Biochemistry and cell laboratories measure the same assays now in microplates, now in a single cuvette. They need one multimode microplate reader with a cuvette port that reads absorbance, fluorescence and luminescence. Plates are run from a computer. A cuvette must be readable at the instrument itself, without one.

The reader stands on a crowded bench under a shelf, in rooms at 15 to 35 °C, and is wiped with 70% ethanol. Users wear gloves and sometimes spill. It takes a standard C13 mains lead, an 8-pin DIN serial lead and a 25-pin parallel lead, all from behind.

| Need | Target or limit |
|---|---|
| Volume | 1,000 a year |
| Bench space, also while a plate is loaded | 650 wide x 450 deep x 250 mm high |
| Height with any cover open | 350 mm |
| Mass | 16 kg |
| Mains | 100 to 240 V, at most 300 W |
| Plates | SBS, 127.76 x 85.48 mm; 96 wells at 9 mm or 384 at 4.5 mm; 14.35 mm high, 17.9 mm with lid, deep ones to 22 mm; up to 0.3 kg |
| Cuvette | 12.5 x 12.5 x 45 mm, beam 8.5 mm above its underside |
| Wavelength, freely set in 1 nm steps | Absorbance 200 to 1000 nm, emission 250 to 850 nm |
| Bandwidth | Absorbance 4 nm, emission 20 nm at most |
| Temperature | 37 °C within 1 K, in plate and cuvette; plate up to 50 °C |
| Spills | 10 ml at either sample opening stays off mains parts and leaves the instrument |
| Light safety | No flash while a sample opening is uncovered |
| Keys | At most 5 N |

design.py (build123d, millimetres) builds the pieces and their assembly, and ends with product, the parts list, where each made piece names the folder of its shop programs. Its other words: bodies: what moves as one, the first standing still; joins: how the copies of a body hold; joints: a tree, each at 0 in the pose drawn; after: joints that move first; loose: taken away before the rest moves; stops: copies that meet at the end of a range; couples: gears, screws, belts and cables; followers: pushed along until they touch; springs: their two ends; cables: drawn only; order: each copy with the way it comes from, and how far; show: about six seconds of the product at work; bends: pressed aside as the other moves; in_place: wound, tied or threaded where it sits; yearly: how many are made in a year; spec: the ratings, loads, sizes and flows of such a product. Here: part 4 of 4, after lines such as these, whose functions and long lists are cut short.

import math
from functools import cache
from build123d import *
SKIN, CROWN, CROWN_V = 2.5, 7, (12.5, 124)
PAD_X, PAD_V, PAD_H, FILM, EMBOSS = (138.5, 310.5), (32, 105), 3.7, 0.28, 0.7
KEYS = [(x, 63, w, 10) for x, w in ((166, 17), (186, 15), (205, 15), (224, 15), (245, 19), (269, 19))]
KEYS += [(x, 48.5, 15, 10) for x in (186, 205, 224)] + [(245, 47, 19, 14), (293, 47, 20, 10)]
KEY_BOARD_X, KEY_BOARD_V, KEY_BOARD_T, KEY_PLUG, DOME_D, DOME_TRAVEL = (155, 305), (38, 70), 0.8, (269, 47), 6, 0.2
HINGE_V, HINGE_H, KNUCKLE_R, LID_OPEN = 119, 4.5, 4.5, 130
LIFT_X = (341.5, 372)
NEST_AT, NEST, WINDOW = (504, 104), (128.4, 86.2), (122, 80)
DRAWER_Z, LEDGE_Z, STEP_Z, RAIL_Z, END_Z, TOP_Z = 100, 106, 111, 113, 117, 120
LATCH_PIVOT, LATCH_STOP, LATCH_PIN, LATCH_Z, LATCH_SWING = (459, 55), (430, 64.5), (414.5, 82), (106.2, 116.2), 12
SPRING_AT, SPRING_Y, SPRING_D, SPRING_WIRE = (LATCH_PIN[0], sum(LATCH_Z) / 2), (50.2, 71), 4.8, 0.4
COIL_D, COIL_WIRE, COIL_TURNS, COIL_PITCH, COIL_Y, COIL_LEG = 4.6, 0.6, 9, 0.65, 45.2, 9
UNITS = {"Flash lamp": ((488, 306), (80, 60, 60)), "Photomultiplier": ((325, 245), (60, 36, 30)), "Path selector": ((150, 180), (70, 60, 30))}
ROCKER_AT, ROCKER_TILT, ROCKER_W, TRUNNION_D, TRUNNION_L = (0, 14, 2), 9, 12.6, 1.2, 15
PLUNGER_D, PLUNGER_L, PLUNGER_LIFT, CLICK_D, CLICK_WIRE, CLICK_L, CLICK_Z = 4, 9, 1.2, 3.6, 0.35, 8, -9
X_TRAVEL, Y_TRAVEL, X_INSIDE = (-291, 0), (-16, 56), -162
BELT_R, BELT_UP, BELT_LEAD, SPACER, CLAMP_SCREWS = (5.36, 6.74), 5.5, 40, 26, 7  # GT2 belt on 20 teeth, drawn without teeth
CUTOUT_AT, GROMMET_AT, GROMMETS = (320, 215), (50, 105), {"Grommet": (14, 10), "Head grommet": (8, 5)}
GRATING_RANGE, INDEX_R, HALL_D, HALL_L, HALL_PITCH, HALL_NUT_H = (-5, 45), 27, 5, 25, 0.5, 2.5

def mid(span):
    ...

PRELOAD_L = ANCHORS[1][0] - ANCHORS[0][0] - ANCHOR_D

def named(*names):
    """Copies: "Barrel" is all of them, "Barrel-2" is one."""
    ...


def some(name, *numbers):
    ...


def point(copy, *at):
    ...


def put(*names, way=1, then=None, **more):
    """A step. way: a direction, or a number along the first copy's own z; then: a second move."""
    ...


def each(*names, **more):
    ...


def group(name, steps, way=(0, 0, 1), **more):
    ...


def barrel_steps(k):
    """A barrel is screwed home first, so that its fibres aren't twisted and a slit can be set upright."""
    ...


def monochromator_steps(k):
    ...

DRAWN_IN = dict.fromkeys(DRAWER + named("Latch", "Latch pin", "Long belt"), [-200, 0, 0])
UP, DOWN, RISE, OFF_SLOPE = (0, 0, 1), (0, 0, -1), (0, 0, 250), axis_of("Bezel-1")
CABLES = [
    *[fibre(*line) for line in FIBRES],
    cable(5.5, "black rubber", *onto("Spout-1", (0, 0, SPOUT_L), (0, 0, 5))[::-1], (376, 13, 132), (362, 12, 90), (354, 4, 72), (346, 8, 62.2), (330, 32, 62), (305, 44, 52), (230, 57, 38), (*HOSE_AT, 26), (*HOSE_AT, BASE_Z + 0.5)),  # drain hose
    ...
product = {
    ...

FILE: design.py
    "stops": [
        *[{"joint": "drawer", "at": at, "between": ["Long carriage-1", f"Stop post-{k}"]} for k, at in zip((1, 2), X_TRAVEL)],
        *[{"joint": "stage", "at": at, "between": ["Cross carriage-1", f"Stop post-{k}"]} for k, at in zip((3, 4), Y_TRAVEL)],
        *[{"joint": "lid", "at": at, "between": ["Lid-1", "Cover-1"]} for at in (0, LID_OPEN)],
        {"joint": "rocker", "at": 0, "between": ["Mains rocker-1", "Mains inlet-1"]},
        {"joint": "rocker", "at": 2 * ROCKER_TILT, "between": ["Rocker plunger-1", "Fixed contact-1"]},
        {"joint": "door", "at": 90, "between": ["Door-1", "Surround-1"]},
        {"joint": "latch", "at": LATCH_SWING, "between": ["Latch-1", "Latch pivot-2"]},
        *[{"joint": f"{beam} grating", "at": at, "between": [f"Grating mount-{k}", f"Monochromator housing-{k}"]} for k, beam in ((1, "excitation"), (2, "emission")) for at in GRATING_RANGE],
    ],
    "couples": [couple for k, axis, slide in ((1, "long", "drawer"), (2, "cross", "stage")) for couple in (
        {"follows": f"{axis} pulley", "drive": slide, "ratio": -360 / BELT_LEAD, "between": [f"Pulley-{k}", f"Belt clamp-{k}"]},
        {"follows": f"{axis} idler", "drive": f"{axis} pulley", "between": [f"Idler-{k}", f"Pulley-{k}"], "belt": f"{axis.title()} belt-1"})],
    "followers": [{"joint": "door", "between": ["Door runner-1", "Drawer-1"], "toward": 1}, {"joint": "latch", "between": ["Latch pin-1", "Hood-1"], "toward": 1},
                  *[{"joint": f"plunger {k}", "between": [f"Rocker plunger-{k}", f"Contact blade-{k}"], "toward": -1} for k in (1, 2)]],
    "bends": [[leaf, "Cuvette-1"] for leaf in named("Cuvette leaf")],
    "springs": [
        *[{"copy": spring, "from": ["rocker", point(spring, 0, 0, CLICK_L)], "to": [f"plunger {k}", point(spring, 0, 0, 0)]} for k, spring in enumerate(named("Rocker spring"), 1)],
        {"copy": "Latch spring-1", "from": ["drawer", point("Latch spring-1", 0, 0, SPRING_Y[1] - SPRING_Y[0])], "to": ["latch", point("Latch spring-1", 0, 0, 0)]},
        {"copy": "Door spring-1", "from": ["frame", point("Door spring-1", -COIL_LEG, -COIL_D / 2, 0)], "to": ["door", point("Door spring-1", COIL_LEG, -COIL_D / 2, COIL_TURNS * COIL_PITCH)]},
        *[{"copy": f"Grating spring-{k}", "from": ["frame", point(f"Grating spring-{k}", 0, 0, PRELOAD_L)], "to": [f"{beam} grating", point(f"Grating spring-{k}", 0, 0, 0)]}
          for k, beam in ((1, "excitation"), (2, "emission"))],
    ],
    "cables": CABLES,
    "order": [
        {"put": ["Base-1"]}, *each("Chassis insert", "Tab insert"), put("Foot", "Magnet-1", "Magnet-2", way=DOWN),
        *group("chassis", [
            put("Chassis"), *group("supply", [*each("Power supply", "Drip shield"), put(*some("Shield screw", 1, 2)), put(*some("Shield screw", 3, 4))]),
            *each("Supply washer", "Supply screw", "Earth screw-1", "Earth nut-1", "Earth tag-1", "Earth nut-2"),
            *group("rear panel", [*each("Rear panel", "Earth screw-2", "Earth nut-3", "Earth tag-2", "Earth nut-4"),
                                  put("Mains inlet", "Mains rocker", "Rocker spring", "Rocker plunger", "Contact blade", "Fixed contact"),
                                  put("Parallel port", "Serial port", way=-1), put("Fan frame", "Fan rotor"), put("Fan screw", "Port screw", "Jack post")]),
            put("Panel screw", way=10, then=(0, -25, 0)), *each(*UNITS, "Unit screw"),
            *monochromator_steps(1), *monochromator_steps(2), put("Monochromator screw", "Rim post", "Chamber leg")]),
        *each("Chassis screw", "Rim", "Rim washer", "Rim screw"),
        *group("chamber", [
            put("Chamber floor"), put("Floor heater", "Thermistor-2", way=DOWN), put("Floor blanket", way=DOWN), put(*GROMMETS), put("Drain tube", "Motor collar"),
            put("Cross rail", "Cross carriage"), put(*some("Cross rail screw", 1, 3, 4, 6)),
            put(*some("Cross rail screw", 2, 5), aside=dict.fromkeys(named("Cross carriage"), [0, -8, 0])),
            put("Axis motor-2", "Axis motor shaft-2", way=DOWN), *each("Cross motor screw", "Pulley-2"), put("Pulley set screw-2", way=8, then=RISE),
            put("Idler-2", "Idler hub-2"), *each("Idler screw-2", "Idler nut-2"), {"put": ["Cross belt-1"], "in_place": "wound"},
            *each("Home sensor-2", "Sensor screw-2", "Belt clamp-2"), put("Belt jaw-2", way=(0, 26, 0), then=RISE), put(*some("Belt set screw", 3, 4), way=8, then=RISE),
            put("Stop post-3", "Stop post-4", "Head post"), put(*some("Stop screw", 3, 4)),
            *group("stage", [
                *each("Stage", "Home sensor-1", "Sensor screw-1", "Motor spacer"),
                *group("long motor", [put("Axis motor-1", "Axis motor shaft-1"), put("Pulley-1", way=DOWN), put("Pulley set screw-1")]),
                put("Long motor screw"), put("Idler-1", "Idler hub-1"), *each("Idler screw-1", "Idler nut-1"),
                {"put": ["Long belt-1"], "in_place": "wound"}]),  # both belts are threaded round their pulleys, and their ends meet in the clamp
            put("Stage screw"), put("Long rail", "Long carriage"), put(*some("Long rail screw", 1, 2, 3, 4, 5, 6)),
            put(*some("Long rail screw", 7, 8), aside={"Long carriage-1": [-50, 0, 0]}), put("Stop post-1", "Stop post-2"), put(*some("Stop screw", 1, 2)),
            {"put": ["Cable tie-1"], "in_place": "tied"}, put("Belt clamp-1"), put("Belt jaw-1", way=(-26, 0, 0), then=RISE), put(*some("Belt set screw", 1, 2)),
            *group("lower heads", [put("Head plate-1"), *barrel_steps(6), *barrel_steps(9)]), put(*some("Head screw", 1, 2))]),
        put("Floor screw"),
        *group("drawer", [
            put("Drawer"), *group("latch", [put("Latch"), put("Latch pin", way=UP), put("Latch spring")], DOWN), put("Latch pivot", way=DOWN), put("Latch screw")]),
        put("Drawer screw", "Clamp screw"),
        *group("hood", [
            put("Hood"), {"put": named("Seam sealant"), "in_place": "poured"},  # laid from a cartridge
            put(*some("Wall blanket", 1, 3)), put(*some("Wall blanket", 2, 4)),
            *each("Roof heater", "Blanket", "Board post", "Thermistor-1", "Thermal cut-out", "Cut-out screw", "Head plate-2"), put(*some("Head screw", 3, 4)), *barrel_steps(5),
            *group("holder", [put("Cuvette holder"), *barrel_steps(7), *barrel_steps(8), *barrel_steps(10), *each("Spout", "Cuvette leaf", "Leaf screw", "Holder gasket")]),
            *each("Holder screw", "Liner post"), *group("surround", each("Surround", "Reed switch-2", "Sill gasket"), (1, 0, 0)), put("Surround screw")], aside=DRAWN_IN),
        *each("Hood screw", "Main board", "Board screw"),
        *group("cover", [
            *each("Cover", "Cover insert", "Reed switch-1"),
            *group("console", [*each("Bezel", "Bezel insert", "Key board", "Key dome", "Display pane", "Keypad"), put("Display", way=-1), put("Display screw")], OFF_SLOPE),
            put("Bezel screw")], (10, 0, 0), then=RISE, aside=DRAWN_IN),
        *each("Cover screw", "Tab screw", "Back screw", "Liner", "Liner screw", "Cuvette"),
        *group("lid", [put("Lid"), put("Shroud", "Magnet-5", way=-1)]), *each("Lid pin-1", "Lid pin-2"),
        *group("door", [*each("Door", "Door runner", "Runner screw", "Magnet-6"), put("Door spring", way=(-1, 0, 0))], (1, 0, 0)),
        put("Front door pin"), put("Rear door pin", way=14, then=RISE), put("Adapter"),
        *group("tray", [put("Tray"), put("Magnet-3", "Magnet-4", way=UP)], (0, -1, 0)),
    ],
    "show": [
        {"light": True, "seconds": 0.3},
        {"move": {"drawer": X_INSIDE}, "seconds": 1.5},
        {"move": {"drawer": -280, "stage": 50, "excitation grating": 18, "emission grating": 20, "excitation wheel": 45, "emission wheel": 45, "fan": 720}, "seconds": 0.8},
        {"move": {"drawer": X_INSIDE, "stage": 0}, "seconds": 0.6},
        {"move": {"drawer": 0}, "seconds": 1.5},
        {"move": {"lid": LID_OPEN}, "seconds": 1},
        {"move": {"lid": 0}, "seconds": 0.8},
    ],
    "spec": {
        "size": [580, 390, 220], "volts": 230, "watts": 200, "hot": {"Roof heater-1": 70, "Floor heater-1": 70},
        "mates": [["Drawer-1", "SBS nest"], ["Cuvette holder-1", "cuvette holder"]], "wetted": [], "meets": ["water"], "range_c": [15, 60],
        "work": [{"drive": "drawer", "by": "motor", "out": "drawer", "travel": -X_TRAVEL[0], "newtons": 5, "rated": 22}],  # the motor's 0.14 N m, taken at the belt
        "loads": [{"on": "Drawer-1", "newtons": 5, "way": [0, 0, -1], "at": [*NEST_AT, LEDGE_Z]}],
        "acts": [
            {"act": "switch on", "joint": "rocker", "from": 0, "to": 2 * ROCKER_TILT, "grip": "Mains rocker-1", "at": point("Mains rocker-1", 7, 0, 2.9), "hold": "Base-1",
             "by": [*named("Rocker spring"), *[[f"Rocker plunger-{k}", f"Contact blade-{k}"] for k in (1, 2)]],
             "curve": [[0, 0], [0.3, 5], [4.3, 4.8], [9, 0.7], [10, 0], [13.7, -2.7], [17.7, -2.9], [2 * ROCKER_TILT, 5]], "source": "worked"},
            {"act": "lift", "joint": "adapter", "from": 0, "to": 20, "grip": "Adapter-1", "at": point("Adapter-1", 0, -37.5, 0), "hold": "Drawer-1",
             "by": ["weight"], "curve": [[0, 0.5], [20, 0.5]], "source": "worked"},
            {"act": "plate in nest", "mate": "SBS plate", "from": 20, "to": 0, "grip": "Drawer-1", "at": [*NEST_AT, RAIL_Z], "hold": "Base-1",
             "by": ["weight of the plate; the latch is open"], "curve": [[20, 0.6], [0.5, 0.6], [0, 2]], "source": "worked"},
            {"act": "cuvette lid open", "joint": "lid", "from": 0, "to": LID_OPEN, "grip": "Lid-1", "at": point("Lid-1", mid(LIFT_X), CROWN_V[0], 5.5), "hold": "Base-1",
             "by": ["weight"], "curve": [[0, 0.2], [20, 0.21], [110, 0], [LID_OPEN, -0.06]], "source": "worked"},
            {"act": "cuvette in", "joint": "cuvette", "from": 30, "to": 0, "grip": "Cuvette-1", "at": point("Cuvette-1", 0, 0, 40), "hold": "Base-1",
             "by": [[leaf, "Cuvette-1"] for leaf in named("Cuvette leaf")], "curve": [[30, 0], [17, 0], [14, 3], [12, 2], [0, 2]], "source": "worked"},
            {"act": "key press", "mate": "fingertip", "from": 0, "to": DOME_TRAVEL, "grip": "Keypad-1", "at": point("Keypad-1", *KEYS[-1][:2], PAD_H + FILM + EMBOSS), "hold": "Base-1",
             "by": ["the film and the metal dome's snap action"], "curve": [[0, 0], [0.1, 2.8], [0.16, 3], [DOME_TRAVEL, 3.6]], "source": "worked"},
        ],
    },
}
